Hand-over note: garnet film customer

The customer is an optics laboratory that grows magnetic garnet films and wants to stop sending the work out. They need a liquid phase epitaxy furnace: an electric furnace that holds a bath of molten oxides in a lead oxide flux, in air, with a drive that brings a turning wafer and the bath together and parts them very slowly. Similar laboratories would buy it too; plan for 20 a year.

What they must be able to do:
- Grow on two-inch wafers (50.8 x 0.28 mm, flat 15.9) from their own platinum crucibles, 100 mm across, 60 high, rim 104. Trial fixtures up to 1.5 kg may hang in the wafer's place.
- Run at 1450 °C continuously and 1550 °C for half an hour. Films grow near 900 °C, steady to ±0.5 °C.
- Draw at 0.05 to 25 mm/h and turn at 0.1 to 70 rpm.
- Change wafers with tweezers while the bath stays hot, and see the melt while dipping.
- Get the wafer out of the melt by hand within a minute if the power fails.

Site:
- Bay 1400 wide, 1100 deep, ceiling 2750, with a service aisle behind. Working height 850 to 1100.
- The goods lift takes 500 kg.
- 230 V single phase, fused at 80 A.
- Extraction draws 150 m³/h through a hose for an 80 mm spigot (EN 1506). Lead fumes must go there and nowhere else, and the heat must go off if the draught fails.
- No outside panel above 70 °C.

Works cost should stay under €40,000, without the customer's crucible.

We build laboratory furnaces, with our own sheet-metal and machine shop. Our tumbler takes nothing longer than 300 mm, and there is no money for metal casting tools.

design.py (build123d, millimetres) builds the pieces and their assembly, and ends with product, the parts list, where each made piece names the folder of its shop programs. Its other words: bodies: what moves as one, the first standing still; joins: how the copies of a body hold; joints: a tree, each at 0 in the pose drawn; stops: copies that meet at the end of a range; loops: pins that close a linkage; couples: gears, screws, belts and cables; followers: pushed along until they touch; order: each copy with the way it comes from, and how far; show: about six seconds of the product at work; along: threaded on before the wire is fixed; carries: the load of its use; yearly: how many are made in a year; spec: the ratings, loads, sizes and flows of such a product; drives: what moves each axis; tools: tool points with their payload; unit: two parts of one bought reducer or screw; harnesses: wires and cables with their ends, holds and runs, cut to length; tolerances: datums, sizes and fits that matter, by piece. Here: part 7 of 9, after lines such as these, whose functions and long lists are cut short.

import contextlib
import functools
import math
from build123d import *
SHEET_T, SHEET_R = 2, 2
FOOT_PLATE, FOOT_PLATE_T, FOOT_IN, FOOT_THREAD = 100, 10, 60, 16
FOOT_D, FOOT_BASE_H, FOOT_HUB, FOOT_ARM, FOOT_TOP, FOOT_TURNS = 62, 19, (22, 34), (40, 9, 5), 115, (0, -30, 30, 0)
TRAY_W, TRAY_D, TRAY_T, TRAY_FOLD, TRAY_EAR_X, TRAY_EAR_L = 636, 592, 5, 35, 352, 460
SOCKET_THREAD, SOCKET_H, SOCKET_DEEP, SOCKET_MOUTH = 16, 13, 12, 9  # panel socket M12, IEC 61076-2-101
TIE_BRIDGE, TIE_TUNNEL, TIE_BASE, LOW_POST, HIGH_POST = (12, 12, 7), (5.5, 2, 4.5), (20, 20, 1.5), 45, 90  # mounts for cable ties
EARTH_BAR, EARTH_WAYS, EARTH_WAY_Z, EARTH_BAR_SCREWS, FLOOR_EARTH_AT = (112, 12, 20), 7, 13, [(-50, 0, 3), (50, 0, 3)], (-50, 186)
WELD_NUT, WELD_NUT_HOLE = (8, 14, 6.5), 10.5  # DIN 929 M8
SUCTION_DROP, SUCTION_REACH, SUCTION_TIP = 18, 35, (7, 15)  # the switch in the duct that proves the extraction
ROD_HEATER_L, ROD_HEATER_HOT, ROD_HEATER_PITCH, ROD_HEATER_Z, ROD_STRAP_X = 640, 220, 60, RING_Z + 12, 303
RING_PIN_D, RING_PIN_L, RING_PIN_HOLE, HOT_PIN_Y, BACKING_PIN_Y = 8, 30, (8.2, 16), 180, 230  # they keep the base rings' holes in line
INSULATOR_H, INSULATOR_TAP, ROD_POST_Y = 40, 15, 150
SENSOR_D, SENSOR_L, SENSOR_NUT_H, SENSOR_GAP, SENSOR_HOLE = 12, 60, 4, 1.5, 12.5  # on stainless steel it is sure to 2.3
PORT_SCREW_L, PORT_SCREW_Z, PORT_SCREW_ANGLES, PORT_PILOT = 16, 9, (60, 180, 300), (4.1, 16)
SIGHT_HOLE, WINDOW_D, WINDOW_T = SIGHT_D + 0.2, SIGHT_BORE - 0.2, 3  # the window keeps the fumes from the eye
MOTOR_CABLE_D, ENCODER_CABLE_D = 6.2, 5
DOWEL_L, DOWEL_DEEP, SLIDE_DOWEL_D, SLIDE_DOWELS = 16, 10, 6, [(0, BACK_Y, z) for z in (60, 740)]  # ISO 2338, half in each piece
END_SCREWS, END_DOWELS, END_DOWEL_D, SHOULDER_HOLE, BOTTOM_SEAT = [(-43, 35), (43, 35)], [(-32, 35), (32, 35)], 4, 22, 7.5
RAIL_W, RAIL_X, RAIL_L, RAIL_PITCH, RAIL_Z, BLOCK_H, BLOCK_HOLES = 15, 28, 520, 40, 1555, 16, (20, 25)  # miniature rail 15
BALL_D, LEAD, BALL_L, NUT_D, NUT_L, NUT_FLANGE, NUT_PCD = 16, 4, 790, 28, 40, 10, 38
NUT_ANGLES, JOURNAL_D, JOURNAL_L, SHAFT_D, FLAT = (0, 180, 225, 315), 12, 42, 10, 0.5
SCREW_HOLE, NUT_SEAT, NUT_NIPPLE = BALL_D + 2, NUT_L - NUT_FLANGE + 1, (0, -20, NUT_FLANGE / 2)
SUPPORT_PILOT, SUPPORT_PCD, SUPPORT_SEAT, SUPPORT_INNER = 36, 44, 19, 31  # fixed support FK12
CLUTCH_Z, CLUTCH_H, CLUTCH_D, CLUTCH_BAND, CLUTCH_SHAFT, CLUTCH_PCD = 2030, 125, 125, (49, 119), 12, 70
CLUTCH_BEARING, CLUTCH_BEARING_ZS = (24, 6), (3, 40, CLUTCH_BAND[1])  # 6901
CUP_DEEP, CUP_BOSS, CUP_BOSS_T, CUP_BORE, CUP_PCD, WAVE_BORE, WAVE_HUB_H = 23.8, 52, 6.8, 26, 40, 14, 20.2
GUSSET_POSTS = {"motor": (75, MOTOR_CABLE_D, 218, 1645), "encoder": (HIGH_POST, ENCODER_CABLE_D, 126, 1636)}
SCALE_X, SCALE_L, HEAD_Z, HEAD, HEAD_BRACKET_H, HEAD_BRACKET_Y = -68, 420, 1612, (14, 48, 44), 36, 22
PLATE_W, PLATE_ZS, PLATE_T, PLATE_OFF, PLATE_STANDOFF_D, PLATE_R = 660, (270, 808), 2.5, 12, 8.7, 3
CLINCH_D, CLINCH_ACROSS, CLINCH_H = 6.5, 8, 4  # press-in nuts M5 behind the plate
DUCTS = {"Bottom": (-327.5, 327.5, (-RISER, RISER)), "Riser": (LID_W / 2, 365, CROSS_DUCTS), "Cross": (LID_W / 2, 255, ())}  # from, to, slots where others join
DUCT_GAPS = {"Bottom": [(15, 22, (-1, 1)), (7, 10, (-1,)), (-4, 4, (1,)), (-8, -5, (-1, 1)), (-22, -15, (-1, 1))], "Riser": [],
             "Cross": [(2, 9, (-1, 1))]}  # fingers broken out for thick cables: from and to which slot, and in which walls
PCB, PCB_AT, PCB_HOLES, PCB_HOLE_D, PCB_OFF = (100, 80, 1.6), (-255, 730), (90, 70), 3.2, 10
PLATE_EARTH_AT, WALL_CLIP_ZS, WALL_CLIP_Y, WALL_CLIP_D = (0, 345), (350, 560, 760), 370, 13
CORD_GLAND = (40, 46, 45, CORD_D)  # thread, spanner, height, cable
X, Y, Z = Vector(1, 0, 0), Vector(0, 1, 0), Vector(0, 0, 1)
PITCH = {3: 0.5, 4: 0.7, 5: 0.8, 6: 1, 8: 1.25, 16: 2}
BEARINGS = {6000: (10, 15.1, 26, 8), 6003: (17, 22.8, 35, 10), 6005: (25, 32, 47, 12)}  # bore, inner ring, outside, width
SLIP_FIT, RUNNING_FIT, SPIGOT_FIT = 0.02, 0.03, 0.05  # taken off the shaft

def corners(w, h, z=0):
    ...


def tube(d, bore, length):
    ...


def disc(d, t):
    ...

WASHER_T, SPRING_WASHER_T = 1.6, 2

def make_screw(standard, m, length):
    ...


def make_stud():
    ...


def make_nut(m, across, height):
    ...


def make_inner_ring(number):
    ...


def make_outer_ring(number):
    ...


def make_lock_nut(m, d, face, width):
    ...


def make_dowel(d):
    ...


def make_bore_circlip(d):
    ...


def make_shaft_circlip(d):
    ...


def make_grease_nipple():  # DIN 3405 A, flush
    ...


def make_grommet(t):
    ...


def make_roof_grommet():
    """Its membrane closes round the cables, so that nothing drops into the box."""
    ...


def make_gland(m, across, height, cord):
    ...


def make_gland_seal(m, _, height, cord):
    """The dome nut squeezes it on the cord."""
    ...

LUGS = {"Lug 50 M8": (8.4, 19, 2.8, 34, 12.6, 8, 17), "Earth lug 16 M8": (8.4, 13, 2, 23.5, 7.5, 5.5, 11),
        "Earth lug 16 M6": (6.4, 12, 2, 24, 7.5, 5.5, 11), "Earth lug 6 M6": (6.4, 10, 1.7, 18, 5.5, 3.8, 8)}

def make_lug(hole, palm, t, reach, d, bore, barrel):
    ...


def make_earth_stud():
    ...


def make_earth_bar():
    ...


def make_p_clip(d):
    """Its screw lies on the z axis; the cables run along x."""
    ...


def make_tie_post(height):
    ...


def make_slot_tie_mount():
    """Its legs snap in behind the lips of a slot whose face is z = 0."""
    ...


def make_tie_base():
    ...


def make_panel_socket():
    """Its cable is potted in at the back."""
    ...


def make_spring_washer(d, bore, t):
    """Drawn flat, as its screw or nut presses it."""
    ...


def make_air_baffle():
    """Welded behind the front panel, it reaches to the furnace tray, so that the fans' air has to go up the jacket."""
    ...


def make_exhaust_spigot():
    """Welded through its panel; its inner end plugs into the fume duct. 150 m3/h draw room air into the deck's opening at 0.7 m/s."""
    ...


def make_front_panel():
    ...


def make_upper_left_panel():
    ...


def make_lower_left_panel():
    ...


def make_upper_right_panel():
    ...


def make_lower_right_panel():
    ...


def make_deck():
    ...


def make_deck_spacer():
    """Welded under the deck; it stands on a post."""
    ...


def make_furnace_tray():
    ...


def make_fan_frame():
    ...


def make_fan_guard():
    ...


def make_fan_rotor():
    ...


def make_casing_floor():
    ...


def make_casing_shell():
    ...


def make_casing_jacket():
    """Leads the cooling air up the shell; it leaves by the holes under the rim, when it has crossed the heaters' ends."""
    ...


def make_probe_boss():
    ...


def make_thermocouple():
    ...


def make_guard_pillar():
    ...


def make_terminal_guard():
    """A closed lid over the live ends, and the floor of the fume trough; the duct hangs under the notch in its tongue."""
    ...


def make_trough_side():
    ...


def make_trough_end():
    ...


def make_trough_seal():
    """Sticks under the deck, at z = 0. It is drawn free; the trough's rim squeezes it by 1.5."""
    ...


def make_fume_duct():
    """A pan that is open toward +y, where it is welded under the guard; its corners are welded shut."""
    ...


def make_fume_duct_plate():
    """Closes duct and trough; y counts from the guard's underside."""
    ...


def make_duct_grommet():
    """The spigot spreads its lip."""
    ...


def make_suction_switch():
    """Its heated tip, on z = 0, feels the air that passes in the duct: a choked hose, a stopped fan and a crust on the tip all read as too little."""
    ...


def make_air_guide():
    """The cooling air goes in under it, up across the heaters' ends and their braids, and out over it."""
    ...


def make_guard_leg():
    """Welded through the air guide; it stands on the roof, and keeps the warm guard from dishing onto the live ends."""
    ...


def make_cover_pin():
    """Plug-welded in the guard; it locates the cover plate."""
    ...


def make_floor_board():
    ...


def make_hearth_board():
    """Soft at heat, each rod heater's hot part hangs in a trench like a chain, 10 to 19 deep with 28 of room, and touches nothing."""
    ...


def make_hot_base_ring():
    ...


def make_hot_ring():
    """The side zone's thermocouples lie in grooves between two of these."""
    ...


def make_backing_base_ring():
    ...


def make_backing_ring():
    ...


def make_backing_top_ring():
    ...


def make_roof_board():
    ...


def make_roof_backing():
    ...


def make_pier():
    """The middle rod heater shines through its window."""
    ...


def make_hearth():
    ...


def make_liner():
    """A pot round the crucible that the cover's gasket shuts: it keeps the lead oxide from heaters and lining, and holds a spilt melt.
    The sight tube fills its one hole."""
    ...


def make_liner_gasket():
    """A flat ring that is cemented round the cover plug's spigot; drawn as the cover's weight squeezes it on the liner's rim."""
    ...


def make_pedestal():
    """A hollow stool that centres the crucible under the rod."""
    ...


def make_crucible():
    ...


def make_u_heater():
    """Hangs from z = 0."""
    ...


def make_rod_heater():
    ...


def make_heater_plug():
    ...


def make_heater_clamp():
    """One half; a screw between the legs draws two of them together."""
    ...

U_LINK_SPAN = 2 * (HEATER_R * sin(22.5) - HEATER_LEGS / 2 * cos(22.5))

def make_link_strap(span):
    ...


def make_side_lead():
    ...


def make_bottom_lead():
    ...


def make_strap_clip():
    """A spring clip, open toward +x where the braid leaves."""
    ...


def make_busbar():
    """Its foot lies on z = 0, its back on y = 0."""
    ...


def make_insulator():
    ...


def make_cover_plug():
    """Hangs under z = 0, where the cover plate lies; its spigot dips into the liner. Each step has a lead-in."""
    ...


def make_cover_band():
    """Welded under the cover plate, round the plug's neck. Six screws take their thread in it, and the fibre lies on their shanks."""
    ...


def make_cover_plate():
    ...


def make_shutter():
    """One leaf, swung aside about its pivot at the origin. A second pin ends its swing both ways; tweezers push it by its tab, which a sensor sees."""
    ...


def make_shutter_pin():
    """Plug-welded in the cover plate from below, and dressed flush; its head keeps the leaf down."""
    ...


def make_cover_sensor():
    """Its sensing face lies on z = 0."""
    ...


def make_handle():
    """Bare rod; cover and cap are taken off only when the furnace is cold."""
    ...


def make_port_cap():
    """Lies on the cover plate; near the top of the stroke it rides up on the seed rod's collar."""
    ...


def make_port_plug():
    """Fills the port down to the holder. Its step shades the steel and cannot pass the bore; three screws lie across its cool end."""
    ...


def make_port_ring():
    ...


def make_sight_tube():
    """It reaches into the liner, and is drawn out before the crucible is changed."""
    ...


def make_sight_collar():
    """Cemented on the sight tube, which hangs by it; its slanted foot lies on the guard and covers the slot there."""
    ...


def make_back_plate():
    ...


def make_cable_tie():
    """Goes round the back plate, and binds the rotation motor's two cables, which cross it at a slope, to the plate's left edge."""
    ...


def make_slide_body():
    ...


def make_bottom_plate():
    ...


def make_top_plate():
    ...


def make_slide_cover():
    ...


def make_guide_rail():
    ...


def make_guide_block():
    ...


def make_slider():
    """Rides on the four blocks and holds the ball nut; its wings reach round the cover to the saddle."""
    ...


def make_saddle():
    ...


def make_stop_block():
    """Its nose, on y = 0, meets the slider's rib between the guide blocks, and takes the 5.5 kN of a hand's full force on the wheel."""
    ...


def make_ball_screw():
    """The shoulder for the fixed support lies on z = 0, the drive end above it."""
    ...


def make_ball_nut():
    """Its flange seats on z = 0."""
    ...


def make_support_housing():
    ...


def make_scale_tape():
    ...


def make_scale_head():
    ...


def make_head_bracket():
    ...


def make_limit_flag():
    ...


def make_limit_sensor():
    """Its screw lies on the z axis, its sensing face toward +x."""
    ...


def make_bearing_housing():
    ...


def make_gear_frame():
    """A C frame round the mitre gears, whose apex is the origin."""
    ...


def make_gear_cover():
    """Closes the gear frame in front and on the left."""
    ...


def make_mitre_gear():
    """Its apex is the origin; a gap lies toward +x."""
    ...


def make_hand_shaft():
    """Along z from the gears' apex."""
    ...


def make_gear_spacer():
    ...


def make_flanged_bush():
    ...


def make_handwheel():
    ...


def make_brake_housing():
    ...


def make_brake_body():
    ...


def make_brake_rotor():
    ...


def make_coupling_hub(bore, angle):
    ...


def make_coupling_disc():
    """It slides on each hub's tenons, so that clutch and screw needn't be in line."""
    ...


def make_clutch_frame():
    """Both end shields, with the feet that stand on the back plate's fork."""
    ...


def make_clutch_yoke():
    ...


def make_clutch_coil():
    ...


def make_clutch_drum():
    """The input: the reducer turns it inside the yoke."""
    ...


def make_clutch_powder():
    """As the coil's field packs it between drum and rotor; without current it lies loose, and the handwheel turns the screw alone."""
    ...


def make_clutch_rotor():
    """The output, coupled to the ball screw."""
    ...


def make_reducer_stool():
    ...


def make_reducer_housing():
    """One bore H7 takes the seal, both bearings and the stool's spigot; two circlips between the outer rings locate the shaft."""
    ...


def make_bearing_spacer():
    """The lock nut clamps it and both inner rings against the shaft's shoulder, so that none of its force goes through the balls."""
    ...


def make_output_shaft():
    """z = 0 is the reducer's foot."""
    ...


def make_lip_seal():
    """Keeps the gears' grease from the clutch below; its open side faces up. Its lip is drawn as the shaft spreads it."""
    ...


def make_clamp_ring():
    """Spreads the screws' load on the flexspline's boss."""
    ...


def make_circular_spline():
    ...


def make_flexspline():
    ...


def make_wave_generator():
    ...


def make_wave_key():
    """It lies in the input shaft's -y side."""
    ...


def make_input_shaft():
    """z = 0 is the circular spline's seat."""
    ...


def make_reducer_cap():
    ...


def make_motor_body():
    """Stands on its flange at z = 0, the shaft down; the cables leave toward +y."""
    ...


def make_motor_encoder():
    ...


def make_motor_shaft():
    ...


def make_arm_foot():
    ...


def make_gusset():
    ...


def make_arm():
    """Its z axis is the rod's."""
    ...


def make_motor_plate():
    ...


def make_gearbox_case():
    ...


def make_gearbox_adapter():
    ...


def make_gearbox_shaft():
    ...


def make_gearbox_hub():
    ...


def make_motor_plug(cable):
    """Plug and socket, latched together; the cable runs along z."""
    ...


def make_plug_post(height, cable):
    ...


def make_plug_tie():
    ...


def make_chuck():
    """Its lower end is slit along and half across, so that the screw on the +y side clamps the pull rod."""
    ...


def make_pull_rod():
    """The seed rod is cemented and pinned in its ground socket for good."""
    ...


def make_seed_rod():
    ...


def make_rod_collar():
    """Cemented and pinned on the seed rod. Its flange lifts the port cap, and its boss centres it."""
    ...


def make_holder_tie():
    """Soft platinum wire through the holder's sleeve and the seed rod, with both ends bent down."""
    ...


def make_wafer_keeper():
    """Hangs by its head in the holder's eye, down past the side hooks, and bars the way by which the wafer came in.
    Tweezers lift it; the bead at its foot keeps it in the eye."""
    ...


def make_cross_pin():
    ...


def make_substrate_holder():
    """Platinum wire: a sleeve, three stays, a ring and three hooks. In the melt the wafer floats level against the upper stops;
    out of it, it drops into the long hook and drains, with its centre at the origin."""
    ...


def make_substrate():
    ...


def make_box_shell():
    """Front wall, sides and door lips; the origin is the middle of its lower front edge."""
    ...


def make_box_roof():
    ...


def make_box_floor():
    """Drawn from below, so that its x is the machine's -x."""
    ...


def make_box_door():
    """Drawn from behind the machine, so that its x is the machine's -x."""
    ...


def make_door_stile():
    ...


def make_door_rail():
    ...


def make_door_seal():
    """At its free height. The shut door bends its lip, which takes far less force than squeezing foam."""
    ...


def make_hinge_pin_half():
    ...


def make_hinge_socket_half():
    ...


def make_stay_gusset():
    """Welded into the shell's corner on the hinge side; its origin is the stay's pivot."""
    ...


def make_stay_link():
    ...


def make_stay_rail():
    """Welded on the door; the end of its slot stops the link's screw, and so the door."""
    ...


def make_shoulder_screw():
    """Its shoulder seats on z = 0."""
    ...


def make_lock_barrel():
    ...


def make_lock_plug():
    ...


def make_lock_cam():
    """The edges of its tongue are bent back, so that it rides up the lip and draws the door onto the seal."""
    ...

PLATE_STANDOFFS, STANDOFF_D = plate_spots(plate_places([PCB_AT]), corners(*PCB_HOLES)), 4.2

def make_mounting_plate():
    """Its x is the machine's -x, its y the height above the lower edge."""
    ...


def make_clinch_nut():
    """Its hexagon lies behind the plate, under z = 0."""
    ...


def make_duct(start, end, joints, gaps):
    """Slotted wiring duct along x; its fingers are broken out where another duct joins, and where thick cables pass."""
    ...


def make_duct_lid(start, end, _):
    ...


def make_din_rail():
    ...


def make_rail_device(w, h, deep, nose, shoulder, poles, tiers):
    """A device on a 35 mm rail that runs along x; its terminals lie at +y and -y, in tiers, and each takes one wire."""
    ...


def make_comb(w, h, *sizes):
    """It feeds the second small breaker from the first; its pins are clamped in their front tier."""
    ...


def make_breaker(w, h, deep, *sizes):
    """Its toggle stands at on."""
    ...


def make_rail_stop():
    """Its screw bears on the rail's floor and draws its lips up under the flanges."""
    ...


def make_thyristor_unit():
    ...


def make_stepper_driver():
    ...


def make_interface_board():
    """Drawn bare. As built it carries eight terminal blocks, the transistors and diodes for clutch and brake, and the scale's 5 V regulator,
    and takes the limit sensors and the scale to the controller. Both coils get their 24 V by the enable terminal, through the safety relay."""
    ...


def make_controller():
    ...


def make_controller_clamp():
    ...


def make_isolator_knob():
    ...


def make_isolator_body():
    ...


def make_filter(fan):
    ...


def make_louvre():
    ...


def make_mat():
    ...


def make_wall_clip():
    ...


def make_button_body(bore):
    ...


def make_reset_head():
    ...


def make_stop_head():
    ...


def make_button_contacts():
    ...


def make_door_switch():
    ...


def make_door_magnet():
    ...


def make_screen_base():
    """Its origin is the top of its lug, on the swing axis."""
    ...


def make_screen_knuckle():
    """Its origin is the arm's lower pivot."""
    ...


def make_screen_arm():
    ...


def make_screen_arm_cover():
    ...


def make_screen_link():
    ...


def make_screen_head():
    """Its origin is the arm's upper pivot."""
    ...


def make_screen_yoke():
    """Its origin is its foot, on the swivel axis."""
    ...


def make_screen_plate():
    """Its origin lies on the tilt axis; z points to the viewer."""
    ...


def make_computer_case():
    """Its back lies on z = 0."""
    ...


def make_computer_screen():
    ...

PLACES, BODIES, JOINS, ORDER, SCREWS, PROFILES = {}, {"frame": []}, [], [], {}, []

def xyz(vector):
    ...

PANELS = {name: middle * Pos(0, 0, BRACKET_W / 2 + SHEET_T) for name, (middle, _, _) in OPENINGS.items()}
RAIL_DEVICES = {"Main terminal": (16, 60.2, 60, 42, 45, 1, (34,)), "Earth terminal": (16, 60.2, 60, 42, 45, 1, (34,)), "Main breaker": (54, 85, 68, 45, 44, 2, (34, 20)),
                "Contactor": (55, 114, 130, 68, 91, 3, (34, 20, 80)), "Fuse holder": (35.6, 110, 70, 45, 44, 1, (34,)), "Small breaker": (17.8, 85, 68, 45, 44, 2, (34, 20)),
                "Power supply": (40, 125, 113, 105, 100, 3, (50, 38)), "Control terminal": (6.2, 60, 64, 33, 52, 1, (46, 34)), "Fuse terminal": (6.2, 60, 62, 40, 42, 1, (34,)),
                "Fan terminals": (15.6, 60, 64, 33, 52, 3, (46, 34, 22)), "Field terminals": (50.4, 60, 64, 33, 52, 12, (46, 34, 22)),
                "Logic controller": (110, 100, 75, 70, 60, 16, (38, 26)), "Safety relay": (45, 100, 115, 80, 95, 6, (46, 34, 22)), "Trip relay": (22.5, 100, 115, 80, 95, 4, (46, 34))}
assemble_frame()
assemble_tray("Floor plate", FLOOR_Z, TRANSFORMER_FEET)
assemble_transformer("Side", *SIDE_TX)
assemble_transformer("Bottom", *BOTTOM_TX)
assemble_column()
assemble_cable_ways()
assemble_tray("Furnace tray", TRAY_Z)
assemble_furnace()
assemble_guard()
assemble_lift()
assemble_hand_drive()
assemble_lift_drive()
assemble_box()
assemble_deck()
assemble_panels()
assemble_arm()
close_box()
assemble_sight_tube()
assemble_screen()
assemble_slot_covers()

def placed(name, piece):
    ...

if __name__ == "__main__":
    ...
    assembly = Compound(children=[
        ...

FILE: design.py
        *placed("Spring washer M8", make_spring_washer(14.8, 8.1, SPRING_WASHER_T)),  # Spring washer M8
        *placed("Spring washer M6", make_spring_washer(11.8, 6.1, WASHER_T)),  # Spring washer M6
        *placed("P-clip 4", make_p_clip(4)),  # P-clip 4
        *placed("P-clip 5", make_p_clip(5)),  # P-clip 5
        *placed("P-clip 6", make_p_clip(6)),  # P-clip 6
        *placed("P-clip 7", make_p_clip(7)),  # P-clip 7
        *placed("P-clip 11", make_p_clip(11)),  # P-clip 11
        *placed("P-clip 15", make_p_clip(15)),  # P-clip 15
        *placed("P-clip 16", make_p_clip(16)),  # P-clip 16
        *placed("P-clip 17", make_p_clip(17)),  # P-clip 17
        *placed("Tie post 45", make_tie_post(LOW_POST)),  # Tie post 45
        *placed("Tie post 90", make_tie_post(HIGH_POST)),  # Tie post 90
        *placed("Slot tie mount", make_slot_tie_mount()),  # Slot tie mount
        *placed("Tie base", make_tie_base()),  # Tie base
        *placed("Earth bar", make_earth_bar()),  # Earth bar
        *placed("Earth stud", make_earth_stud()),  # Earth stud
        *placed("Lug 50 M8", make_lug(*LUGS["Lug 50 M8"])),  # Lug 50 M8
        *placed("Earth lug 16 M8", make_lug(*LUGS["Earth lug 16 M8"])),  # Earth lug 16 M8
        *placed("Earth lug 16 M6", make_lug(*LUGS["Earth lug 16 M6"])),  # Earth lug 16 M6
        *placed("Earth lug 6 M6", make_lug(*LUGS["Earth lug 6 M6"])),  # Earth lug 6 M6
        *placed("Nut M6", make_nut(6, 10, 5.2)),  # Nut M6
        *placed("Furnace tray", make_furnace_tray()),  # Furnace tray
        *placed("Tray grommet", make_grommet(TRAY_T)),  # Tray grommet
        *placed("Casing floor", make_casing_floor()),  # Casing floor
        *placed("Casing shell", make_casing_shell()),  # Casing shell
        *placed("Casing jacket", make_casing_jacket()),  # Casing jacket
        *placed("Probe boss", make_probe_boss()),  # Probe boss
        *placed("Guard pillar", make_guard_pillar()),  # Guard pillar
        *placed("Floor board", make_floor_board()),  # Floor board
        *placed("Hearth board", make_hearth_board()),  # Hearth board
        *placed("Backing base ring", make_backing_base_ring()),  # Backing base ring
        *placed("Hot base ring", make_hot_base_ring()),  # Hot base ring
        *placed("Backing ring", make_backing_ring()),  # Backing ring
        *placed("Backing top ring", make_backing_top_ring()),  # Backing top ring
        *placed("Hot ring", make_hot_ring()),  # Hot ring
        *placed("Pier", make_pier()),  # Pier
        *placed("Hearth", make_hearth()),  # Hearth
        *placed("Roof board", make_roof_board()),  # Roof board
        *placed("Roof backing", make_roof_backing()),  # Roof backing
        *placed("Pedestal", make_pedestal()),  # Pedestal
        *placed("Rod heater", make_rod_heater()),  # Rod heater
        *placed("Ring pin", disc(RING_PIN_D, RING_PIN_L)),  # Ring pin
        *placed("Liner", make_liner()),  # Liner
        *placed("Thermocouple", make_thermocouple()),  # Thermocouple
        *placed("U heater", make_u_heater()),  # U heater
        *placed("Heater plug", make_heater_plug()),  # Heater plug
        *placed("Heater clamp", make_heater_clamp()),  # Heater clamp
        *placed("Nut M4", make_nut(4, 7, 3.2)),  # Nut M4
        *placed("Insulator", make_insulator()),  # Insulator
        *placed("Stud M8x20", make_stud()),  # Stud M8x20
        *placed("Busbar", make_busbar()),  # Busbar
        *placed("Side link", make_link_strap(U_LINK_SPAN)),  # Side link
        *placed("Strap clip", make_strap_clip()),  # Strap clip
        *placed("Side lead", make_side_lead()),  # Side lead
        *placed("Bottom link", make_link_strap(ROD_HEATER_PITCH)),  # Bottom link
        *placed("Bottom lead", make_bottom_lead()),  # Bottom lead
        *placed("Terminal guard", make_terminal_guard()),  # Terminal guard
        *placed("Guard leg", make_guard_leg()),  # Guard leg
        *placed("Cover pin", make_cover_pin()),  # Cover pin
        *placed("Air guide", make_air_guide()),  # Air guide
        *placed("Trough side", make_trough_side()),  # Trough side
        *placed("Trough end", make_trough_end()),  # Trough end
        *placed("Trough seal", make_trough_seal()),  # Trough seal
        *placed("Fume duct", make_fume_duct()),  # Fume duct
        *placed("Fume duct plate", make_fume_duct_plate()),  # Fume duct plate
        *placed("Duct grommet", make_duct_grommet()),  # Duct grommet
        *placed("Cover sensor", make_cover_sensor()),  # Cover sensor
        *placed("Sensor nut", make_nut(SENSOR_D, 17, SENSOR_NUT_H)),  # Sensor nut
        *placed("Back plate", make_back_plate()),  # Back plate
        *placed("Scale tape", make_scale_tape()),  # Scale tape
        *placed("Slide body", make_slide_body()),  # Slide body
        *placed("Dowel 6x16", make_dowel(SLIDE_DOWEL_D)),  # Dowel 6x16
        *placed("Dowel 4x16", make_dowel(END_DOWEL_D)),  # Dowel 4x16
        *placed("Bottom plate", make_bottom_plate()),  # Bottom plate
        *placed("Guide rail", make_guide_rail()),  # Guide rail
        *placed("Guide block", make_guide_block()),  # Guide block
        *placed("Stop block", make_stop_block()),  # Stop block
        *placed("Slider", make_slider()),  # Slider
        *placed("Limit sensor", make_limit_sensor()),  # Limit sensor
        *placed("Limit flag", make_limit_flag()),  # Limit flag
        *placed("Bearing 6000 inner ring", make_inner_ring(6000)),  # Bearing 6000 inner ring
        *placed("Bearing 6000 outer ring", make_outer_ring(6000)),  # Bearing 6000 outer ring
        *placed("Ball screw", make_ball_screw()),  # Ball screw
        *placed("Ball nut", make_ball_nut()),  # Ball nut
        *placed("Grease nipple", make_grease_nipple()),  # Grease nipple
        *placed("Top plate", make_top_plate()),  # Top plate
        *placed("Support housing", make_support_housing()),  # Support housing
        *placed("Support inner", tube(19.8, JOURNAL_D, SUPPORT_INNER)),  # Support inner
        *placed("Lock nut M12", make_lock_nut(12, 22, 17, 8)),  # Lock nut M12
        *placed("Slide cover", make_slide_cover()),  # Slide cover
        *placed("Bearing housing", make_bearing_housing()),  # Bearing housing
        *placed("Mitre gear", make_mitre_gear()),  # Mitre gear
        *placed("Gear frame", make_gear_frame()),  # Gear frame
        *placed("Flanged bush", make_flanged_bush()),  # Flanged bush
        *placed("Gear spacer", make_gear_spacer()),  # Gear spacer
        *placed("Hand shaft", make_hand_shaft()),  # Hand shaft
        *placed("Gear cover", make_gear_cover()),  # Gear cover

        *placed("Handwheel", make_handwheel()),  # Handwheel
        *placed("Brake body", make_brake_body()),  # Brake body
        *placed("Brake rotor", make_brake_rotor()),  # Brake rotor
        *placed("Brake housing", make_brake_housing()),  # Brake housing
        *placed("Coupling lower hub", make_coupling_hub(SHAFT_D, 90)),  # Coupling lower hub
        *placed("Coupling disc", make_coupling_disc()),  # Coupling disc
        *placed("Coupling upper hub", make_coupling_hub(CLUTCH_SHAFT, 0)),  # Coupling upper hub
        *placed("Clutch frame", make_clutch_frame()),  # Clutch frame
        *placed("Clutch yoke", make_clutch_yoke()),  # Clutch yoke
        *placed("Clutch coil", make_clutch_coil()),  # Clutch coil
        *placed("Clutch bearing", tube(CLUTCH_BEARING[0], CLUTCH_SHAFT + RUNNING_FIT, CLUTCH_BEARING[1])),  # Clutch bearing
        *placed("Clutch drum", make_clutch_drum()),  # Clutch drum
        *placed("Clutch powder", make_clutch_powder()),  # Clutch powder
        *placed("Clutch rotor", make_clutch_rotor()),  # Clutch rotor
        *placed("Reducer stool", make_reducer_stool()),  # Reducer stool
        *placed("Reducer housing", make_reducer_housing()),  # Reducer housing
        *placed("Bearing 6005 inner ring", make_inner_ring(6005)),  # Bearing 6005 inner ring
        *placed("Bearing 6005 outer ring", make_outer_ring(6005)),  # Bearing 6005 outer ring
        *placed("Bearing spacer", make_bearing_spacer()),  # Bearing spacer
        *placed("Lip seal", make_lip_seal()),  # Lip seal
        *placed("Output shaft", make_output_shaft()),  # Output shaft
        *placed("Lock nut M25", make_lock_nut(25, 38, 32, 12)),  # Lock nut M25
        *placed("Circular spline", make_circular_spline()),  # Circular spline
        *placed("Flexspline", make_flexspline()),  # Flexspline
        *placed("Clamp ring", make_clamp_ring()),  # Clamp ring
        *placed("Circlip 47", make_bore_circlip(47)),  # Circlip 47
        *placed("Circlip 35", make_bore_circlip(35)),  # Circlip 35
        *placed("Circlip 17", make_shaft_circlip(17)),  # Circlip 17
        *placed("Wave key", make_wave_key()),  # Wave key
        *placed("Circlip 14", make_shaft_circlip(WAVE_BORE)),  # Circlip 14
        *placed("Reducer cap", make_reducer_cap()),  # Reducer cap
        *placed("Input shaft", make_input_shaft()),  # Input shaft
        *placed("Bearing 6003 inner ring", make_inner_ring(6003)),  # Bearing 6003 inner ring
        *placed("Bearing 6003 outer ring", make_outer_ring(6003)),  # Bearing 6003 outer ring
        *placed("Wave generator", make_wave_generator()),  # Wave generator
        *placed("Motor body", make_motor_body()),  # Motor body
        *placed("Motor encoder", make_motor_encoder()),  # Motor encoder
        *placed("Motor shaft", make_motor_shaft()),  # Motor shaft
        *placed("Box shell", make_box_shell()),  # Box shell
        *placed("Box floor", make_box_floor()),  # Box floor
        *placed("Box roof", make_box_roof()),  # Box roof
        *placed("Hinge pin half", make_hinge_pin_half()),  # Hinge pin half
        *placed("Standoff M6x12", tube(PLATE_STANDOFF_D, 6, PLATE_OFF)),  # Standoff M6x12
        *placed("Sheet grommet", make_grommet(SHEET_T)),  # Sheet grommet
        *placed("Roof grommet", make_roof_grommet()),  # Roof grommet
        *placed("Gland", make_gland(*CORD_GLAND)),  # Gland
        *placed("Gland seal", make_gland_seal(*CORD_GLAND)),  # Gland seal
        *placed("Gland nut", make_nut(40, 50, 7)),  # Gland nut
        *placed("Wall clip", make_wall_clip()),  # Wall clip
        *placed("Mounting plate", make_mounting_plate()),  # Mounting plate
        *placed("Clinch nut M5", make_clinch_nut()),  # Clinch nut M5
        *placed("Standoff M3x10", tube(STANDOFF_D, 3, PCB_OFF)),  # Standoff M3x10
        *placed("Din rail", make_din_rail()),  # Din rail
        *placed("Rail stop", make_rail_stop()),  # Rail stop
        *placed("Contactor", make_rail_device(*RAIL_DEVICES["Contactor"])),  # Contactor
        *placed("Main breaker", make_breaker(*RAIL_DEVICES["Main breaker"])),  # Main breaker
        *placed("Main terminal", make_rail_device(*RAIL_DEVICES["Main terminal"])),  # Main terminal
        *placed("Earth terminal", make_rail_device(*RAIL_DEVICES["Earth terminal"])),  # Earth terminal
        *placed("Fuse holder", make_rail_device(*RAIL_DEVICES["Fuse holder"])),  # Fuse holder
        *placed("Small breaker", make_breaker(*RAIL_DEVICES["Small breaker"])),  # Small breaker
        *placed("Power supply", make_rail_device(*RAIL_DEVICES["Power supply"])),  # Power supply
        *placed("Control terminal", make_rail_device(*RAIL_DEVICES["Control terminal"])),  # Control terminal
        *placed("Fuse terminal", make_rail_device(*RAIL_DEVICES["Fuse terminal"])),  # Fuse terminal
        *placed("Fan terminals", make_rail_device(*RAIL_DEVICES["Fan terminals"])),  # Fan terminals
        *placed("Field terminals", make_rail_device(*RAIL_DEVICES["Field terminals"])),  # Field terminals
        *placed("Comb busbar", make_comb(*RAIL_DEVICES["Small breaker"])),  # Comb busbar
        *placed("Safety relay", make_rail_device(*RAIL_DEVICES["Safety relay"])),  # Safety relay
        *placed("Trip relay", make_rail_device(*RAIL_DEVICES["Trip relay"])),  # Trip relay
        *placed("Logic controller", make_rail_device(*RAIL_DEVICES["Logic controller"])),  # Logic controller
        *placed("Thyristor unit", make_thyristor_unit()),  # Thyristor unit
        *placed("Stepper driver", make_stepper_driver()),  # Stepper driver
        *placed("Interface board", make_interface_board()),  # Interface board
        *placed("Bottom duct", make_duct(*DUCTS["Bottom"], DUCT_GAPS["Bottom"])),  # Bottom duct
        *placed("Bottom duct lid", make_duct_lid(*DUCTS["Bottom"])),  # Bottom duct lid
        *placed("Riser duct", make_duct(*DUCTS["Riser"], DUCT_GAPS["Riser"])),  # Riser duct
        *placed("Riser duct lid", make_duct_lid(*DUCTS["Riser"])),  # Riser duct lid
        *placed("Cross duct", make_duct(*DUCTS["Cross"], DUCT_GAPS["Cross"])),  # Cross duct
        *placed("Cross duct lid", make_duct_lid(*DUCTS["Cross"])),  # Cross duct lid
        *placed("Filter fan", make_filter(True)),  # Filter fan
        *placed("Filter fan rotor", make_fan_rotor()),  # Filter fan rotor
        *placed("Inlet mat", make_mat()),  # Inlet mat
        *placed("Inlet louvre", make_louvre()),  # Inlet louvre
        *placed("Controller", make_controller()),  # Controller
        *placed("Controller clamp", make_controller_clamp()),  # Controller clamp
        *placed("Isolator knob", make_isolator_knob()),  # Isolator knob
        *placed("Isolator body", make_isolator_body()),  # Isolator body
        *placed("Door switch", make_door_switch()),  # Door switch
        *placed("Box door", make_box_door()),  # Box door
        *placed("Hinge socket half", make_hinge_socket_half()),  # Hinge socket half
        *placed("Door stile", make_door_stile()),  # Door stile
        *placed("Door rail", make_door_rail()),  # Door rail
        *placed("Door seal", make_door_seal()),  # Door seal
        *placed("Door magnet", make_door_magnet()),  # Door magnet
        *placed("Stay gusset", make_stay_gusset()),  # Stay gusset
        *placed("Stay link", make_stay_link()),  # Stay link
        *placed("Stay rail", make_stay_rail()),  # Stay rail
        *placed("Shoulder screw", make_shoulder_screw()),  # Shoulder screw
        *placed("Lock barrel", make_lock_barrel()),  # Lock barrel
        *placed("Lock plug", make_lock_plug()),  # Lock plug
        *placed("Lock nut", make_nut(19, 22, 3)),  # Lock nut
        *placed("Lock cam", make_lock_cam()),  # Lock cam
        *placed("Outlet filter", make_filter(False)),  # Outlet filter
        *placed("Outlet mat", make_mat()),  # Outlet mat
        *placed("Outlet louvre", make_louvre()),  # Outlet louvre
        *placed("Deck", make_deck()),  # Deck
        *placed("Deck spacer", make_deck_spacer()),  # Deck spacer
        *placed("Crucible", make_crucible()),  # Crucible
        *placed("Cover plug", make_cover_plug()),  # Cover plug
        *placed("Cover plate", make_cover_plate()),  # Cover plate
        *placed("Cover band", make_cover_band()),  # Cover band
        *placed("Liner gasket", make_liner_gasket()),  # Liner gasket
        *placed("Shutter", make_shutter()),  # Shutter
        *placed("Shutter pin", make_shutter_pin()),  # Shutter pin
        *placed("Handle", make_handle()),  # Handle
        *placed("Front panel", make_front_panel()),  # Front panel
        *placed("Air baffle", make_air_baffle()),  # Air baffle
        *placed("Upper left panel", make_upper_left_panel()),  # Upper left panel
        *placed("Lower left panel", make_lower_left_panel()),  # Lower left panel
        *placed("Lower right panel", make_lower_right_panel()),  # Lower right panel
        *placed("Fan frame", make_fan_frame()),  # Fan frame
        *placed("Fan rotor", make_fan_rotor()),  # Fan rotor
        *placed("Fan guard", make_fan_guard()),  # Fan guard
        *placed("Upper right panel", make_upper_right_panel()),  # Upper right panel
        *placed("Exhaust spigot", make_exhaust_spigot()),  # Exhaust spigot
        *placed("Suction switch", make_suction_switch()),  # Suction switch
        *placed("Suction switch nut", make_nut(SENSOR_D, 17, SENSOR_NUT_H)),  # Suction switch nut
        *placed("Screen socket", make_panel_socket()),  # Screen socket
        *placed("Screen socket nut", make_nut(SOCKET_THREAD, 19, 3)),  # Screen socket nut
        *placed("Nut M5", make_nut(5, 8, 4.7)),  # Nut M5
        *placed("Stop body", make_button_body(18.3)),  # Stop body
        *placed("Stop head", make_stop_head()),  # Stop head
        *placed("Stop nut", tube(29, 22, 6)),  # Stop nut
        *placed("Stop contacts", make_button_contacts()),  # Stop contacts
        *placed("Reset body", make_button_body(22.7)),  # Reset body
        *placed("Reset head", make_reset_head()),  # Reset head
        *placed("Reset nut", tube(29, 22, 6)),  # Reset nut
        *placed("Reset contacts", make_button_contacts()),  # Reset contacts
        *placed("Saddle", make_saddle()),  # Saddle
        *placed("Head bracket", make_head_bracket()),  # Head bracket
        *placed("Scale head", make_scale_head()),  # Scale head
        *placed("Nut M3", make_nut(3, 5.5, 2.4)),  # Nut M3
        *placed("Arm foot", make_arm_foot()),  # Arm foot
        *placed("Gusset", make_gusset()),  # Gusset
        *placed("Arm", make_arm()),  # Arm
        *placed("Motor plate", make_motor_plate()),  # Motor plate
        *placed("Gearbox case", make_gearbox_case()),  # Gearbox case
        *placed("Gearbox adapter", make_gearbox_adapter()),  # Gearbox adapter
        *placed("Gearbox shaft", make_gearbox_shaft()),  # Gearbox shaft
        *placed("Gearbox hub", make_gearbox_hub()),  # Gearbox hub
        *placed("Chuck", make_chuck()),  # Chuck
        *placed("Washer M6", tube(12, 6.4, WASHER_T)),  # Washer M6
        *placed("Pull rod", make_pull_rod()),  # Pull rod
        *placed("Seed rod", make_seed_rod()),  # Seed rod
        *placed("Cross pin", make_cross_pin()),  # Cross pin
        *placed("Port cap", make_port_cap()),  # Port cap
        *placed("Port plug", make_port_plug()),  # Port plug
        *placed("Port ring", make_port_ring()),  # Port ring
        *placed("Rod collar", make_rod_collar()),  # Rod collar
        *placed("Holder tie", make_holder_tie()),  # Holder tie
        *placed("Wafer keeper", make_wafer_keeper()),  # Wafer keeper
        *placed("Substrate holder", make_substrate_holder()),  # Substrate holder
        *placed("Substrate", make_substrate()),  # Substrate
        *placed("Motor plug", make_motor_plug(MOTOR_CABLE_D)),  # Motor plug
        *placed("Encoder plug", make_motor_plug(ENCODER_CABLE_D)),  # Encoder plug
        *placed("Motor plug post", make_plug_post(*GUSSET_POSTS["motor"][:2])),  # Motor plug post
        *placed("Encoder plug post", make_plug_post(*GUSSET_POSTS["encoder"][:2])),  # Encoder plug post
        *placed("Plug tie", make_plug_tie()),  # Plug tie
        *placed("Cable tie", make_cable_tie()),  # Cable tie
        *placed("Sight tube", make_sight_tube()),  # Sight tube
        *placed("Sight collar", make_sight_collar()),  # Sight collar
        *placed("Sight window", disc(WINDOW_D, WINDOW_T)),  # Sight window
        *placed("Screen base", make_screen_base()),  # Screen base
        *placed("Screen knuckle", make_screen_knuckle()),  # Screen knuckle
        *placed("Screen arm", make_screen_arm()),  # Screen arm
        *placed("Screen arm cover", make_screen_arm_cover()),  # Screen arm cover
        *placed("Screen link", make_screen_link()),  # Screen link
        *placed("Screen head", make_screen_head()),  # Screen head
        *placed("Screen yoke", make_screen_yoke()),  # Screen yoke
        *placed("Screen plate", make_screen_plate()),  # Screen plate
        *placed("Computer case", make_computer_case()),  # Computer case
        *placed("Computer screen", make_computer_screen()),  # Computer screen
        *placed("Countersunk screw M6x16", make_screw("ISO10642", 6, 16)),  # Countersunk screw M6x16
        *placed("Countersunk screw M8x20", make_screw("ISO10642", 8, 20)),  # Countersunk screw M8x20
        *placed("Countersunk screw M8x25", make_screw("ISO10642", 8, 25)),  # Countersunk screw M8x25
        *placed("Set screw M4x6", make_screw("ISO4026", 4, 6)),  # Set screw M4x6
        *placed("Set screw M4x16", make_screw("ISO4026", 4, 16)),  # Set screw M4x16
        *placed("Set screw M4x10", make_screw("ISO4026", 4, 10)),  # Set screw M4x10
        *placed("Set screw M5x10", make_screw("ISO4026", 5, 10)),  # Set screw M5x10
        *placed("Cap screw M3x8", make_screw("ISO4762", 3, 8)),  # Cap screw M3x8
        *placed("Cap screw M3x10", make_screw("ISO4762", 3, 10)),  # Cap screw M3x10
        *placed("Cap screw M3x12", make_screw("ISO4762", 3, 12)),  # Cap screw M3x12
        *placed("Cap screw M3x20", make_screw("ISO4762", 3, 20)),  # Cap screw M3x20
        *placed("Cap screw M3x25", make_screw("ISO4762", 3, 25)),  # Cap screw M3x25
        *placed("Cap screw M3x30", make_screw("ISO4762", 3, 30)),  # Cap screw M3x30
        *placed("Cap screw M4x10", make_screw("ISO4762", 4, 10)),  # Cap screw M4x10
        *placed("Cap screw M4x12", make_screw("ISO4762", 4, 12)),  # Cap screw M4x12
        *placed("Cap screw M4x16", make_screw("ISO4762", 4, 16)),  # Cap screw M4x16
        *placed("Cap screw M4x20", make_screw("ISO4762", 4, 20)),  # Cap screw M4x20
        *placed("Cap screw M4x30", make_screw("ISO4762", 4, 30)),  # Cap screw M4x30
        *placed("Cap screw M5x12", make_screw("ISO4762", 5, 12)),  # Cap screw M5x12
        *placed("Cap screw M5x16", make_screw("ISO4762", 5, 16)),  # Cap screw M5x16
        *placed("Cap screw M5x20", make_screw("ISO4762", 5, 20)),  # Cap screw M5x20
        *placed("Cap screw M5x30", make_screw("ISO4762", 5, 30)),  # Cap screw M5x30
        *placed("Cap screw M5x35", make_screw("ISO4762", 5, 35)),  # Cap screw M5x35
        *placed("Cap screw M5x45", make_screw("ISO4762", 5, 45)),  # Cap screw M5x45
        *placed("Cap screw M5x50", make_screw("ISO4762", 5, 50)),  # Cap screw M5x50
        *placed("Cap screw M6x12", make_screw("ISO4762", 6, 12)),  # Cap screw M6x12
        *placed("Cap screw M6x16", make_screw("ISO4762", 6, 16)),  # Cap screw M6x16
        *placed("Cap screw M6x25", make_screw("ISO4762", 6, 25)),  # Cap screw M6x25
        *placed("Cap screw M6x30", make_screw("ISO4762", 6, 30)),  # Cap screw M6x30
        *placed("Cap screw M8x16", make_screw("ISO4762", 8, 16)),  # Cap screw M8x16
        *placed("Cap screw M8x20", make_screw("ISO4762", 8, 20)),  # Cap screw M8x20
        *placed("Cap screw M8x25", make_screw("ISO4762", 8, 25)),  # Cap screw M8x25
        *placed("Cap screw M8x40", make_screw("ISO4762", 8, 40)),  # Cap screw M8x40
        *placed("Cap screw M8x150", make_screw("ISO4762", 8, 150)),  # Cap screw M8x150
        *placed("Cap screw M8x200", make_screw("ISO4762", 8, 200)),  # Cap screw M8x200
        *placed("Button screw M3x6", make_screw("ISO7380", 3, 6)),  # Button screw M3x6
        *placed("Button screw M4x12", make_screw("ISO7380", 4, 12)),  # Button screw M4x12
        *placed("Button screw M4x45", make_screw("ISO7380", 4, 45)),  # Button screw M4x45
        *placed("Button screw M5x8", make_screw("ISO7380", 5, 8)),  # Button screw M5x8
        *placed("Button screw M5x12", make_screw("ISO7380", 5, 12)),  # Button screw M5x12
        *placed("Button screw M8x12", make_screw("ISO7380", 8, 12)),  # Button screw M8x12
        *placed("Button screw M8x40", make_screw("ISO7380", 8, 40)),  # Button screw M8x40
        *placed("Tapping screw 4.8x38", make_screw("TAPPING", 4.8, 38)),  # Tapping screw 4.8x38
    ])


# ================================================================ what each piece is
def made(material, finish, *names, **words):
    return {name: {"folder": name.lower().replace(" ", "_"), "material": material, "finish": finish, **words} for name in names}


def thread(d, point, way, pitch=None, male=False):
    return {"male": male, "d": d, "pitch": pitch or PITCH[d], "from": xyz(point), "to": xyz(Vector(point) + way)}


def tapped(d, points, way):
    return [thread(d, point, way) for point in points]


def bought(article, *parts, **words):
    """A unit as sold; each part is (name, material, finish, grams, threads...)."""
    return {name: {"bought": article, "material": material, "finish": finish, **({"grams": grams} if grams else {}), **({"threads": threads} if threads else {}), **words}
            for name, material, finish, grams, *threads in parts}


TAN, BLUE, ANODISED, WHITE = "#a8937c paint", "#4a80c4 paint", "anodised aluminium", "white ceramic"
BRIGHT, ZINC, BLACK, GREY, GLASS_CLOTH = "bright steel", "zinc steel", "black plastic", "grey plastic", "#d9c38a plastic"
GREEN_YELLOW, RUBBER = "#9ab52a plastic", "black rubber"
PIECES = {
    **made("aluminium 6063-T6", ANODISED, "Front post", "Rear post", "Side rail", "Cross rail", "Column rail", "Column", "Corner bracket", "Slide body"),
    **made("aluminium 6061-T6", ANODISED, "Back plate", "Bottom plate", "Top plate", "Slider", "Saddle", "Bearing housing", "Gear frame", "Brake housing",
           "Reducer housing", "Reducer cap", "Arm foot", "Gusset", "Arm", "Motor plate"),
    **made("aluminium 6061-T6", "black paint", "Reducer stool"),
    **made("steel DC01", TAN, *PANELS, "Panel rib", "Box shell", "Box roof", "Box floor", "Box door"),
    **made("steel DC01", BLUE, "Deck"),
    **made("mild steel S235", BLUE, "Deck spacer"),
    **made("mild steel S235", TAN, "Door stile", "Door rail", "Stay gusset", "Stay rail"),
    **made("steel DC01", "black paint", "Terminal guard", "Trough side", "Trough end", "Fume duct", "Fume duct plate", "Head bracket"),
    **made("mild steel S235", "black paint", "Cover pin"),
    **made("steel DC01", TAN, "Air baffle", "Exhaust spigot"),
    **made("steel DC01", ZINC, "Limit flag", "Side tie", "Bottom tie", "Stay link"),
    **made("galvanised steel DX51D", ZINC, "Mounting plate"),
    **made("mild steel S235", ZINC, "Foot plate", threads=tapped(FOOT_THREAD, [(FOOT_IN, FOOT_IN, 0)], Z * FOOT_PLATE_T)),
    **made("mild steel S235", ZINC, "Floor plate", "Furnace tray", "Guard pillar", "Side angle", "Bottom angle", "Stop block"),
    **made("stainless steel 304", "stainless steel", "Casing floor", "Casing shell", "Casing jacket", "Probe boss", "Cover plate", "Cover band", "Port cap", "Handle",
           "Air guide", "Guard leg", "Shutter", "Shutter pin"),
    **made("stainless steel 304", "polished stainless steel", "Slide cover", "Gear cover"),
    **made("steel C45", BRIGHT, "Gear spacer", "Hand shaft", "Output shaft", "Input shaft", "Bearing spacer"),
    **made("alloy steel 42CrMo4", "grey steel", "Mitre gear"),
    **made("steel C45", "blackened steel", "Chuck", "Clamp ring"),
    **made("ceramic fibre board", WHITE, "Floor board", "Hearth board", "Hot base ring", "Hot ring", "Backing base ring", "Backing ring", "Backing top ring",
           "Roof board", "Roof backing", "Heater plug", "Cover plug", "Port plug"),
    **made("ceramic Al2O3", WHITE, "Pier", "Hearth", "Liner", "Pedestal", "Sight tube", "Sight collar", "Pull rod", "Seed rod", "Rod collar", "Port ring"),
    **made("ceramic steatite", WHITE, "Heater clamp"),
    **made("copper ETP", "tin", "Busbar"),
    **made("electrical steel M400-50A", "grey steel", "Side core", "Side yoke", "Bottom core", "Bottom yoke"),
    **made("insulation winding", GLASS_CLOTH, "Side former", "Bottom former", "Side barrier", "Bottom barrier"),
    **made("filament-wound GRP", GLASS_CLOTH, "Side sleeve", "Bottom sleeve"),
    **made("copper winding", "copper", "Side primary", "Side secondary", "Bottom primary", "Bottom secondary"),
    **made("FR4", "green plastic", "Interface board"),
    **{name: {"bought": f"{standard} {name.split()[-1]}"} for name, (standard, _, _) in SCREWS.items()},
    **{name: {"bought": f"{standard} {name.split()[-1]}", "finish": ZINC} for name, (standard, _, _) in SCREWS.items() if standard == "ISO7380"},
    **{name: {"bought": f"{standard} {name.split()[-1]}", "material": "stainless steel 304", "finish": "stainless steel"}
       for name, (standard, _, _) in SCREWS.items() if standard == "TAPPING" or name == f"Set screw M4x{PORT_SCREW_L}"},  # in the hot plugs
    **{f"Bearing {number} {ring} ring": {"bought": f"BEARING {number}"} for number in BEARINGS for ring in ("inner", "outer")},
    **{name: {"bought": f"{standard} {name.split()[-1]}"} for standard, *names in (
        ("ISO4032", "Nut M3", "Nut M4", "Nut M5", "Nut M6", "Nut M8"), ("ISO4035", "Thin nut M16"), ("ISO7089", "Washer M6", "Washer M8"), ("ROD", "Stud M8x20"),
        ("ISO2338", "Dowel 4x16", "Dowel 6x16"), ("STANDOFF", "Standoff M3x10", "Standoff M6x12")) for name in names},
    **bought("T-slot nut for profile, slot 8, M8, drop-in with ball, steel", ("Slot nut", "mild steel", ZINC, 12.6, thread(8, Z * 1.2, -Z * 7.6))),
    **bought("T-slot nut for profile, slot 8, M5, drop-in with ball, steel", ("Slot nut M5", "mild steel", ZINC, 14, thread(5, Z * 1.2, -Z * 7.6))),
    **{name: {"bought": f"snap-in cover strip for profile slot 8, {name.split()[-1]} long", "material": "PP", "finish": BLACK} for name in PLACES if name.startswith("Slot cover")},
    **bought("push-in end cap with cable outlet, for profile 100 x 100", ("Column cap", "pa6", BLACK, 45)),
    **bought("eye bolt DIN580 M8, 140 kg, steel C15E, zinc-plated", ("Eye bolt", "forged steel C15E", ZINC, 47, thread(8, Z * 0, -Z * 13, male=True))),
    **bought("spring lock washer M8, DIN 127 B, 8.1 x 14.8 x 2", ("Spring washer M8", "spring steel", ZINC, 1.6)),
    **bought("spring lock washer M6, DIN 127 B, 6.1 x 11.8 x 1.6", ("Spring washer M6", "spring steel", ZINC, 0.9)),
    **bought("hexagon weld nut M8, DIN 929, 14 x 6.5", ("Weld nut M8", "mild steel S235", BRIGHT, 6, thread(8, Z * 0, Z * WELD_NUT[2]))),
    **bought("press-in nut M5 for 2.5 mm sheet, hexagon 8 x 4, knurled spigot 6.5", ("Clinch nut M5", "steel", ZINC, 1.4, thread(5, Z * PLATE_T, -Z * (PLATE_T + CLINCH_H)))),
    **{name: {"bought": f"heat-stabilised polyamide P-clip for a bundle of {name.split()[-1]}, band 12 x 1.2, M5", "material": "pa66", "finish": BLACK}
       for name in PLACES if name.startswith("P-clip")},
    **{name: {"bought": f"stand-off cable tie mount{head}, {height} high, hexagon 10, stud M5, aluminium", "material": "aluminium", "finish": "aluminium",
              "threads": [thread(5, Z * 0, -Z * TRAY_T, male=True)]}
       for name, head, height in (*[(f"Tie post {height}", "", height) for height in (LOW_POST, HIGH_POST)],
                                  *[(f"{name.capitalize()} plug post", " with a bar for a connector", height) for name, (height, *_) in GUSSET_POSTS.items()])},
    **bought("snap-in cable tie mount for profile slot 8, heat-stabilised", ("Slot tie mount", "pa66", BLACK, 1.1)),
    **bought("self-adhesive cable tie base 20 x 20", ("Tie base", "pa66", BLACK, 1.4)),
    **bought(f"self-adhesive cable clip for a bundle of {WALL_CLIP_D}", ("Wall clip", "pa66", BLACK, 1.5)),
    **bought(f"brass earth terminal bar, {EARTH_WAYS} ways, 16 mm2", ("Earth bar", "brass", "brass", 160)),
    **bought("weld stud M6 x 16, ISO 13918 PT, steel 4.8, copper plated", ("Earth stud", "mild steel S235", "copper plated steel", 3, thread(6, Z * 2, Z * 14, male=True))),
    **bought("bare ring terminal 50 mm2, M8", ("Lug 50 M8", "copper, tinned", "tin", 18)),
    **bought("bare ring terminal 16 mm2, M8", ("Earth lug 16 M8", "copper, tinned", "tin", 4.5)),
    **bought("bare ring terminal 16 mm2, M6", ("Earth lug 16 M6", "copper, tinned", "tin", 4.9)),
    **bought("bare ring terminal 6 mm2, M6", ("Earth lug 6 M6", "copper, tinned", "tin", 2.1)),
    **bought("finger guard for a fan of 120", ("Fan guard", "mild steel", ZINC, 30)),
    **bought("M12 panel socket, A-coded, 5 poles, 4 A, M16 x 1.5, with lock nut and 3 m of screened cable",
             ("Screen socket", "brass", "nickel", 28, thread(SOCKET_THREAD, Z * 0, -Z * SOCKET_DEEP, 1.5, True)),
             ("Screen socket nut", "brass", "nickel", 2.7, thread(SOCKET_THREAD, Z * 0, Z * 3, 1.5))),
    **{f"{name} {part}": {"bought": f"slotted wiring {part} 30 x 60, {end - start:g} long", "material": "PVC", "finish": GREY}
       for name, (start, end, _) in DUCTS.items() for part in ("duct", "duct lid")},
    **bought("levelling foot M16 x 80 with a three-armed grip, steel base 62, 10 kN",
             ("Foot", "mild steel", ZINC, 205, thread(FOOT_THREAD, Z * FOOT_TOP, -Z * 80, male=True)), ("Foot pad", "mild steel", ZINC, 360)),
    **bought("axial fan with shaded-pole motor 120 x 120 x 38, 230 V 20 W, 160 m3/h",
             ("Fan frame", "die-cast aluminium", "black paint", 341), ("Fan rotor", "steel hub with pa6 blades", "dark grey plastic", 209)),
    **bought("emergency stop switch for a 22 mm hole, mushroom head 40, twist release, 2 NC",
             ("Stop body", "pa6", BLACK, 14, thread(22, -Z * 13, Z * 12.5, 1.5, True)), ("Stop head", "pa6", "red plastic", 14),
             ("Stop nut", "pa6", GREY, 4, thread(22, Z * 0, Z * 6, 1.5)), ("Stop contacts", "pa6", GREY, 28)),
    **bought("green reset push button for a 22 mm hole, 2 NO, with a 24 V lamp",
             ("Reset body", "pa6", BLACK, 12, thread(22, -Z * 13, Z * 12.5, 1.5, True)), ("Reset head", "PC", "green plastic", 1.5),
             ("Reset nut", "pa6", GREY, 3, thread(22, Z * 0, Z * 6, 1.5)), ("Reset contacts", "pa6", GREY, 30)),

    **bought("push-in silicone rubber grommet 35 x 26 for 5 mm plate", ("Tray grommet", "silicone rubber", RUBBER, 6.5), flexible=True),
    **bought("push-in rubber grommet 35 x 26 for 2 mm sheet", ("Sheet grommet", "rubber", RUBBER, 5.3), flexible=True),
    **bought("push-in rubber membrane grommet 35 for 2 mm sheet", ("Roof grommet", "rubber", RUBBER, 6.2), flexible=True),
    **bought("transformer terminal block, 4 poles, 70 mm2, 192 A", ("Transformer terminals", "pa6", GREY, 290)),
    **bought("bimetal thermal switch for windings, opens at 130 C, 250 V 5 A", ("Thermal switch", "pbt", "white plastic", 2)),
    **bought("busbar insulator 40 high M8", ("Insulator", "glass-filled polyester", BLACK, 79, *tapped(8, [Z * INSULATOR_TAP, Z * INSULATOR_H], -Z * INSULATOR_TAP))),
    **bought("molybdenum disilicide heating element 1800 grade, U 6/12, 180 x 175 x 30, 8.2 V 1200 W", ("U heater", "ceramic MoSi2", "dark grey ceramic", 275)),
    **bought("molybdenum disilicide heating element 1800 grade, straight 6/12, 220 hot, 640 long, 6.3 V 900 W", ("Rod heater", "ceramic MoSi2", "dark grey ceramic", 295)),
    **bought("aluminium braid link 150 A, eyes 70 apart", ("Side link", "aluminium", "aluminium", 14)),
    **bought("aluminium braid link 150 A, eyes 60 apart", ("Bottom link", "aluminium", "aluminium", 13)),
    **bought("aluminium braid lead 150 A, 250 long", ("Side lead", "aluminium", "aluminium", 36)),
    **bought("aluminium braid lead 150 A, 150 long", ("Bottom lead", "aluminium", "aluminium", 23)),
    **bought("spring clip for a 12 mm heater terminal", ("Strap clip", "stainless steel 301", "stainless steel", 5), flexible=True),
    **bought("thermocouple type B in an alumina sheath 8 x 210, with terminal head", ("Thermocouple", "ceramic Al2O3", WHITE, 60)),
    **bought("inductive proximity sensor M12 x 1, range 4, 24 V, PNP, NO, for 150 C, PTFE-coated",
             ("Cover sensor", "stainless steel 304", BLACK, 28, thread(SENSOR_D, -Z * 5, -Z * 37, 1, True)),
             ("Sensor nut", "stainless steel 304", BLACK, 4.3, thread(SENSOR_D, Z * 0, Z * SENSOR_NUT_H, 1))),
    **bought("platinum crucible 100 x 60, wall 1", ("Crucible", "platinum", "silver", None)),
    **bought("platinum-gold wire holder for a 50.8 mm substrate, with a captive keeper", ("Substrate holder", "platinum", "silver", None), ("Wafer keeper", "platinum", "silver", None)),
    **bought("soft platinum wire 1.5 x 28", ("Holder tie", "platinum", "silver", None)),
    **bought("alumina pin 8 x 30", ("Ring pin", "ceramic Al2O3", WHITE, 5.9)),
    **bought("gasket of alumina fibre felt, 1800 grade, 140 x 117 x 12", ("Liner gasket", "alumina fibre felt", "white felt", 6)),
    **bought("self-adhesive silicone foam strip 10 x 5, 1450 long", ("Trough seal", "silicone foam", RUBBER, 18)),
    **bought("push-in silicone rubber grommet 86 for a pipe of 79, for 1.5 mm sheet", ("Duct grommet", "silicone rubber", RUBBER, 7), flexible=True),
    **bought("insulating washer, glass epoxy, 10.2 x 18 x 2", ("Insulating washer", "G10 laminate", GLASS_CLOTH, 0.7)),
    **bought("calorimetric air flow switch M12 x 1, 0.5 to 15 m/s, set to 4, 24 V, PNP, NO, for 85 C",
             ("Suction switch", "stainless steel 304", "stainless steel", 35, thread(SENSOR_D, -Z * SUCTION_TIP[1], -Z * 37, 1, True)),
             ("Suction switch nut", "stainless steel 304", "stainless steel", 4.3, thread(SENSOR_D, Z * 0, Z * SENSOR_NUT_H, 1))),
    **bought("garnet wafer 50.8 x 0.28", ("Substrate", "gadolinium gallium garnet", "clear", 4), prop=True),
    **bought("polished quartz window 15.8 x 3", ("Sight window", "quartz glass", "clear", 1.3)),
    **bought("alumina pin 2 x 16", ("Cross pin", "ceramic Al2O3", WHITE, 0.2)),
    **bought(f"profile rail and carriage miniature 15, standard, {RAIL_L} long, 4.61 kN", ("Guide rail", "bearing steel", "ground steel", 550),
             ("Guide block", "bearing steel", "ground steel", 59, *tapped(3, corners(*BLOCK_HOLES, BLOCK_H), -Z * 4))),
    **bought(f"ball screw and nut 16 x 4, thread {BALL_L} long, 7.6 kN", ("Ball nut", "bearing steel", "grey steel", 190, thread(6, NUT_NIPPLE, Y * 6)),
             ("Ball screw", "bearing steel", BRIGHT, 1370, thread(JOURNAL_D, Z * (SUPPORT_INNER - 2), Z * 13, 1, True))),
    **bought("flanged support unit with two angular contact bearings, bore 12, pilot 36", ("Support housing", "steel C45", "blackened steel", 130), ("Support inner", "bearing steel", "ground steel", 25)),
    **bought("precision lock nut M12 x 1, 22 x 8, radial screws", ("Lock nut M12", "alloy steel", "blackened steel", 14, thread(12, Z * 0, Z * 8, 1))),
    **bought("precision lock nut M25 x 1.5, 38 x 12, radial screws", ("Lock nut M25", "alloy steel", "blackened steel", 55, thread(25, Z * 0, Z * 12, 1.5))),
    **bought("latching in-line cable connector, 6 ways, 5 A, white nylon", ("Motor plug", "pa66", "white plastic", 5)),
    **bought("latching in-line cable connector, 8 ways, 5 A, white nylon", ("Encoder plug", "pa66", "white plastic", 5)),
    **bought("natural nylon cable tie 3.6 x 100", ("Plug tie", "pa66", "white plastic", 0.3), flexible=True),
    **bought("black nylon cable tie 3.6 x 430", ("Cable tie", "pa66", BLACK, 2), flexible=True),
    **bought("flat inductive limit sensor 28 x 12 x 5, 24 V, PNP, NC", ("Limit sensor", "pbt", BLACK, 8)),
    **bought(f"magnetic scale tape 10 x {SCALE_L}, self-adhesive", ("Scale tape", "stainless steel", "stainless steel", 27)),
    **bought("read head for a magnetic scale, 0.001 mm, 5 V", ("Scale head", "zinc die-cast", "black paint", 90)),
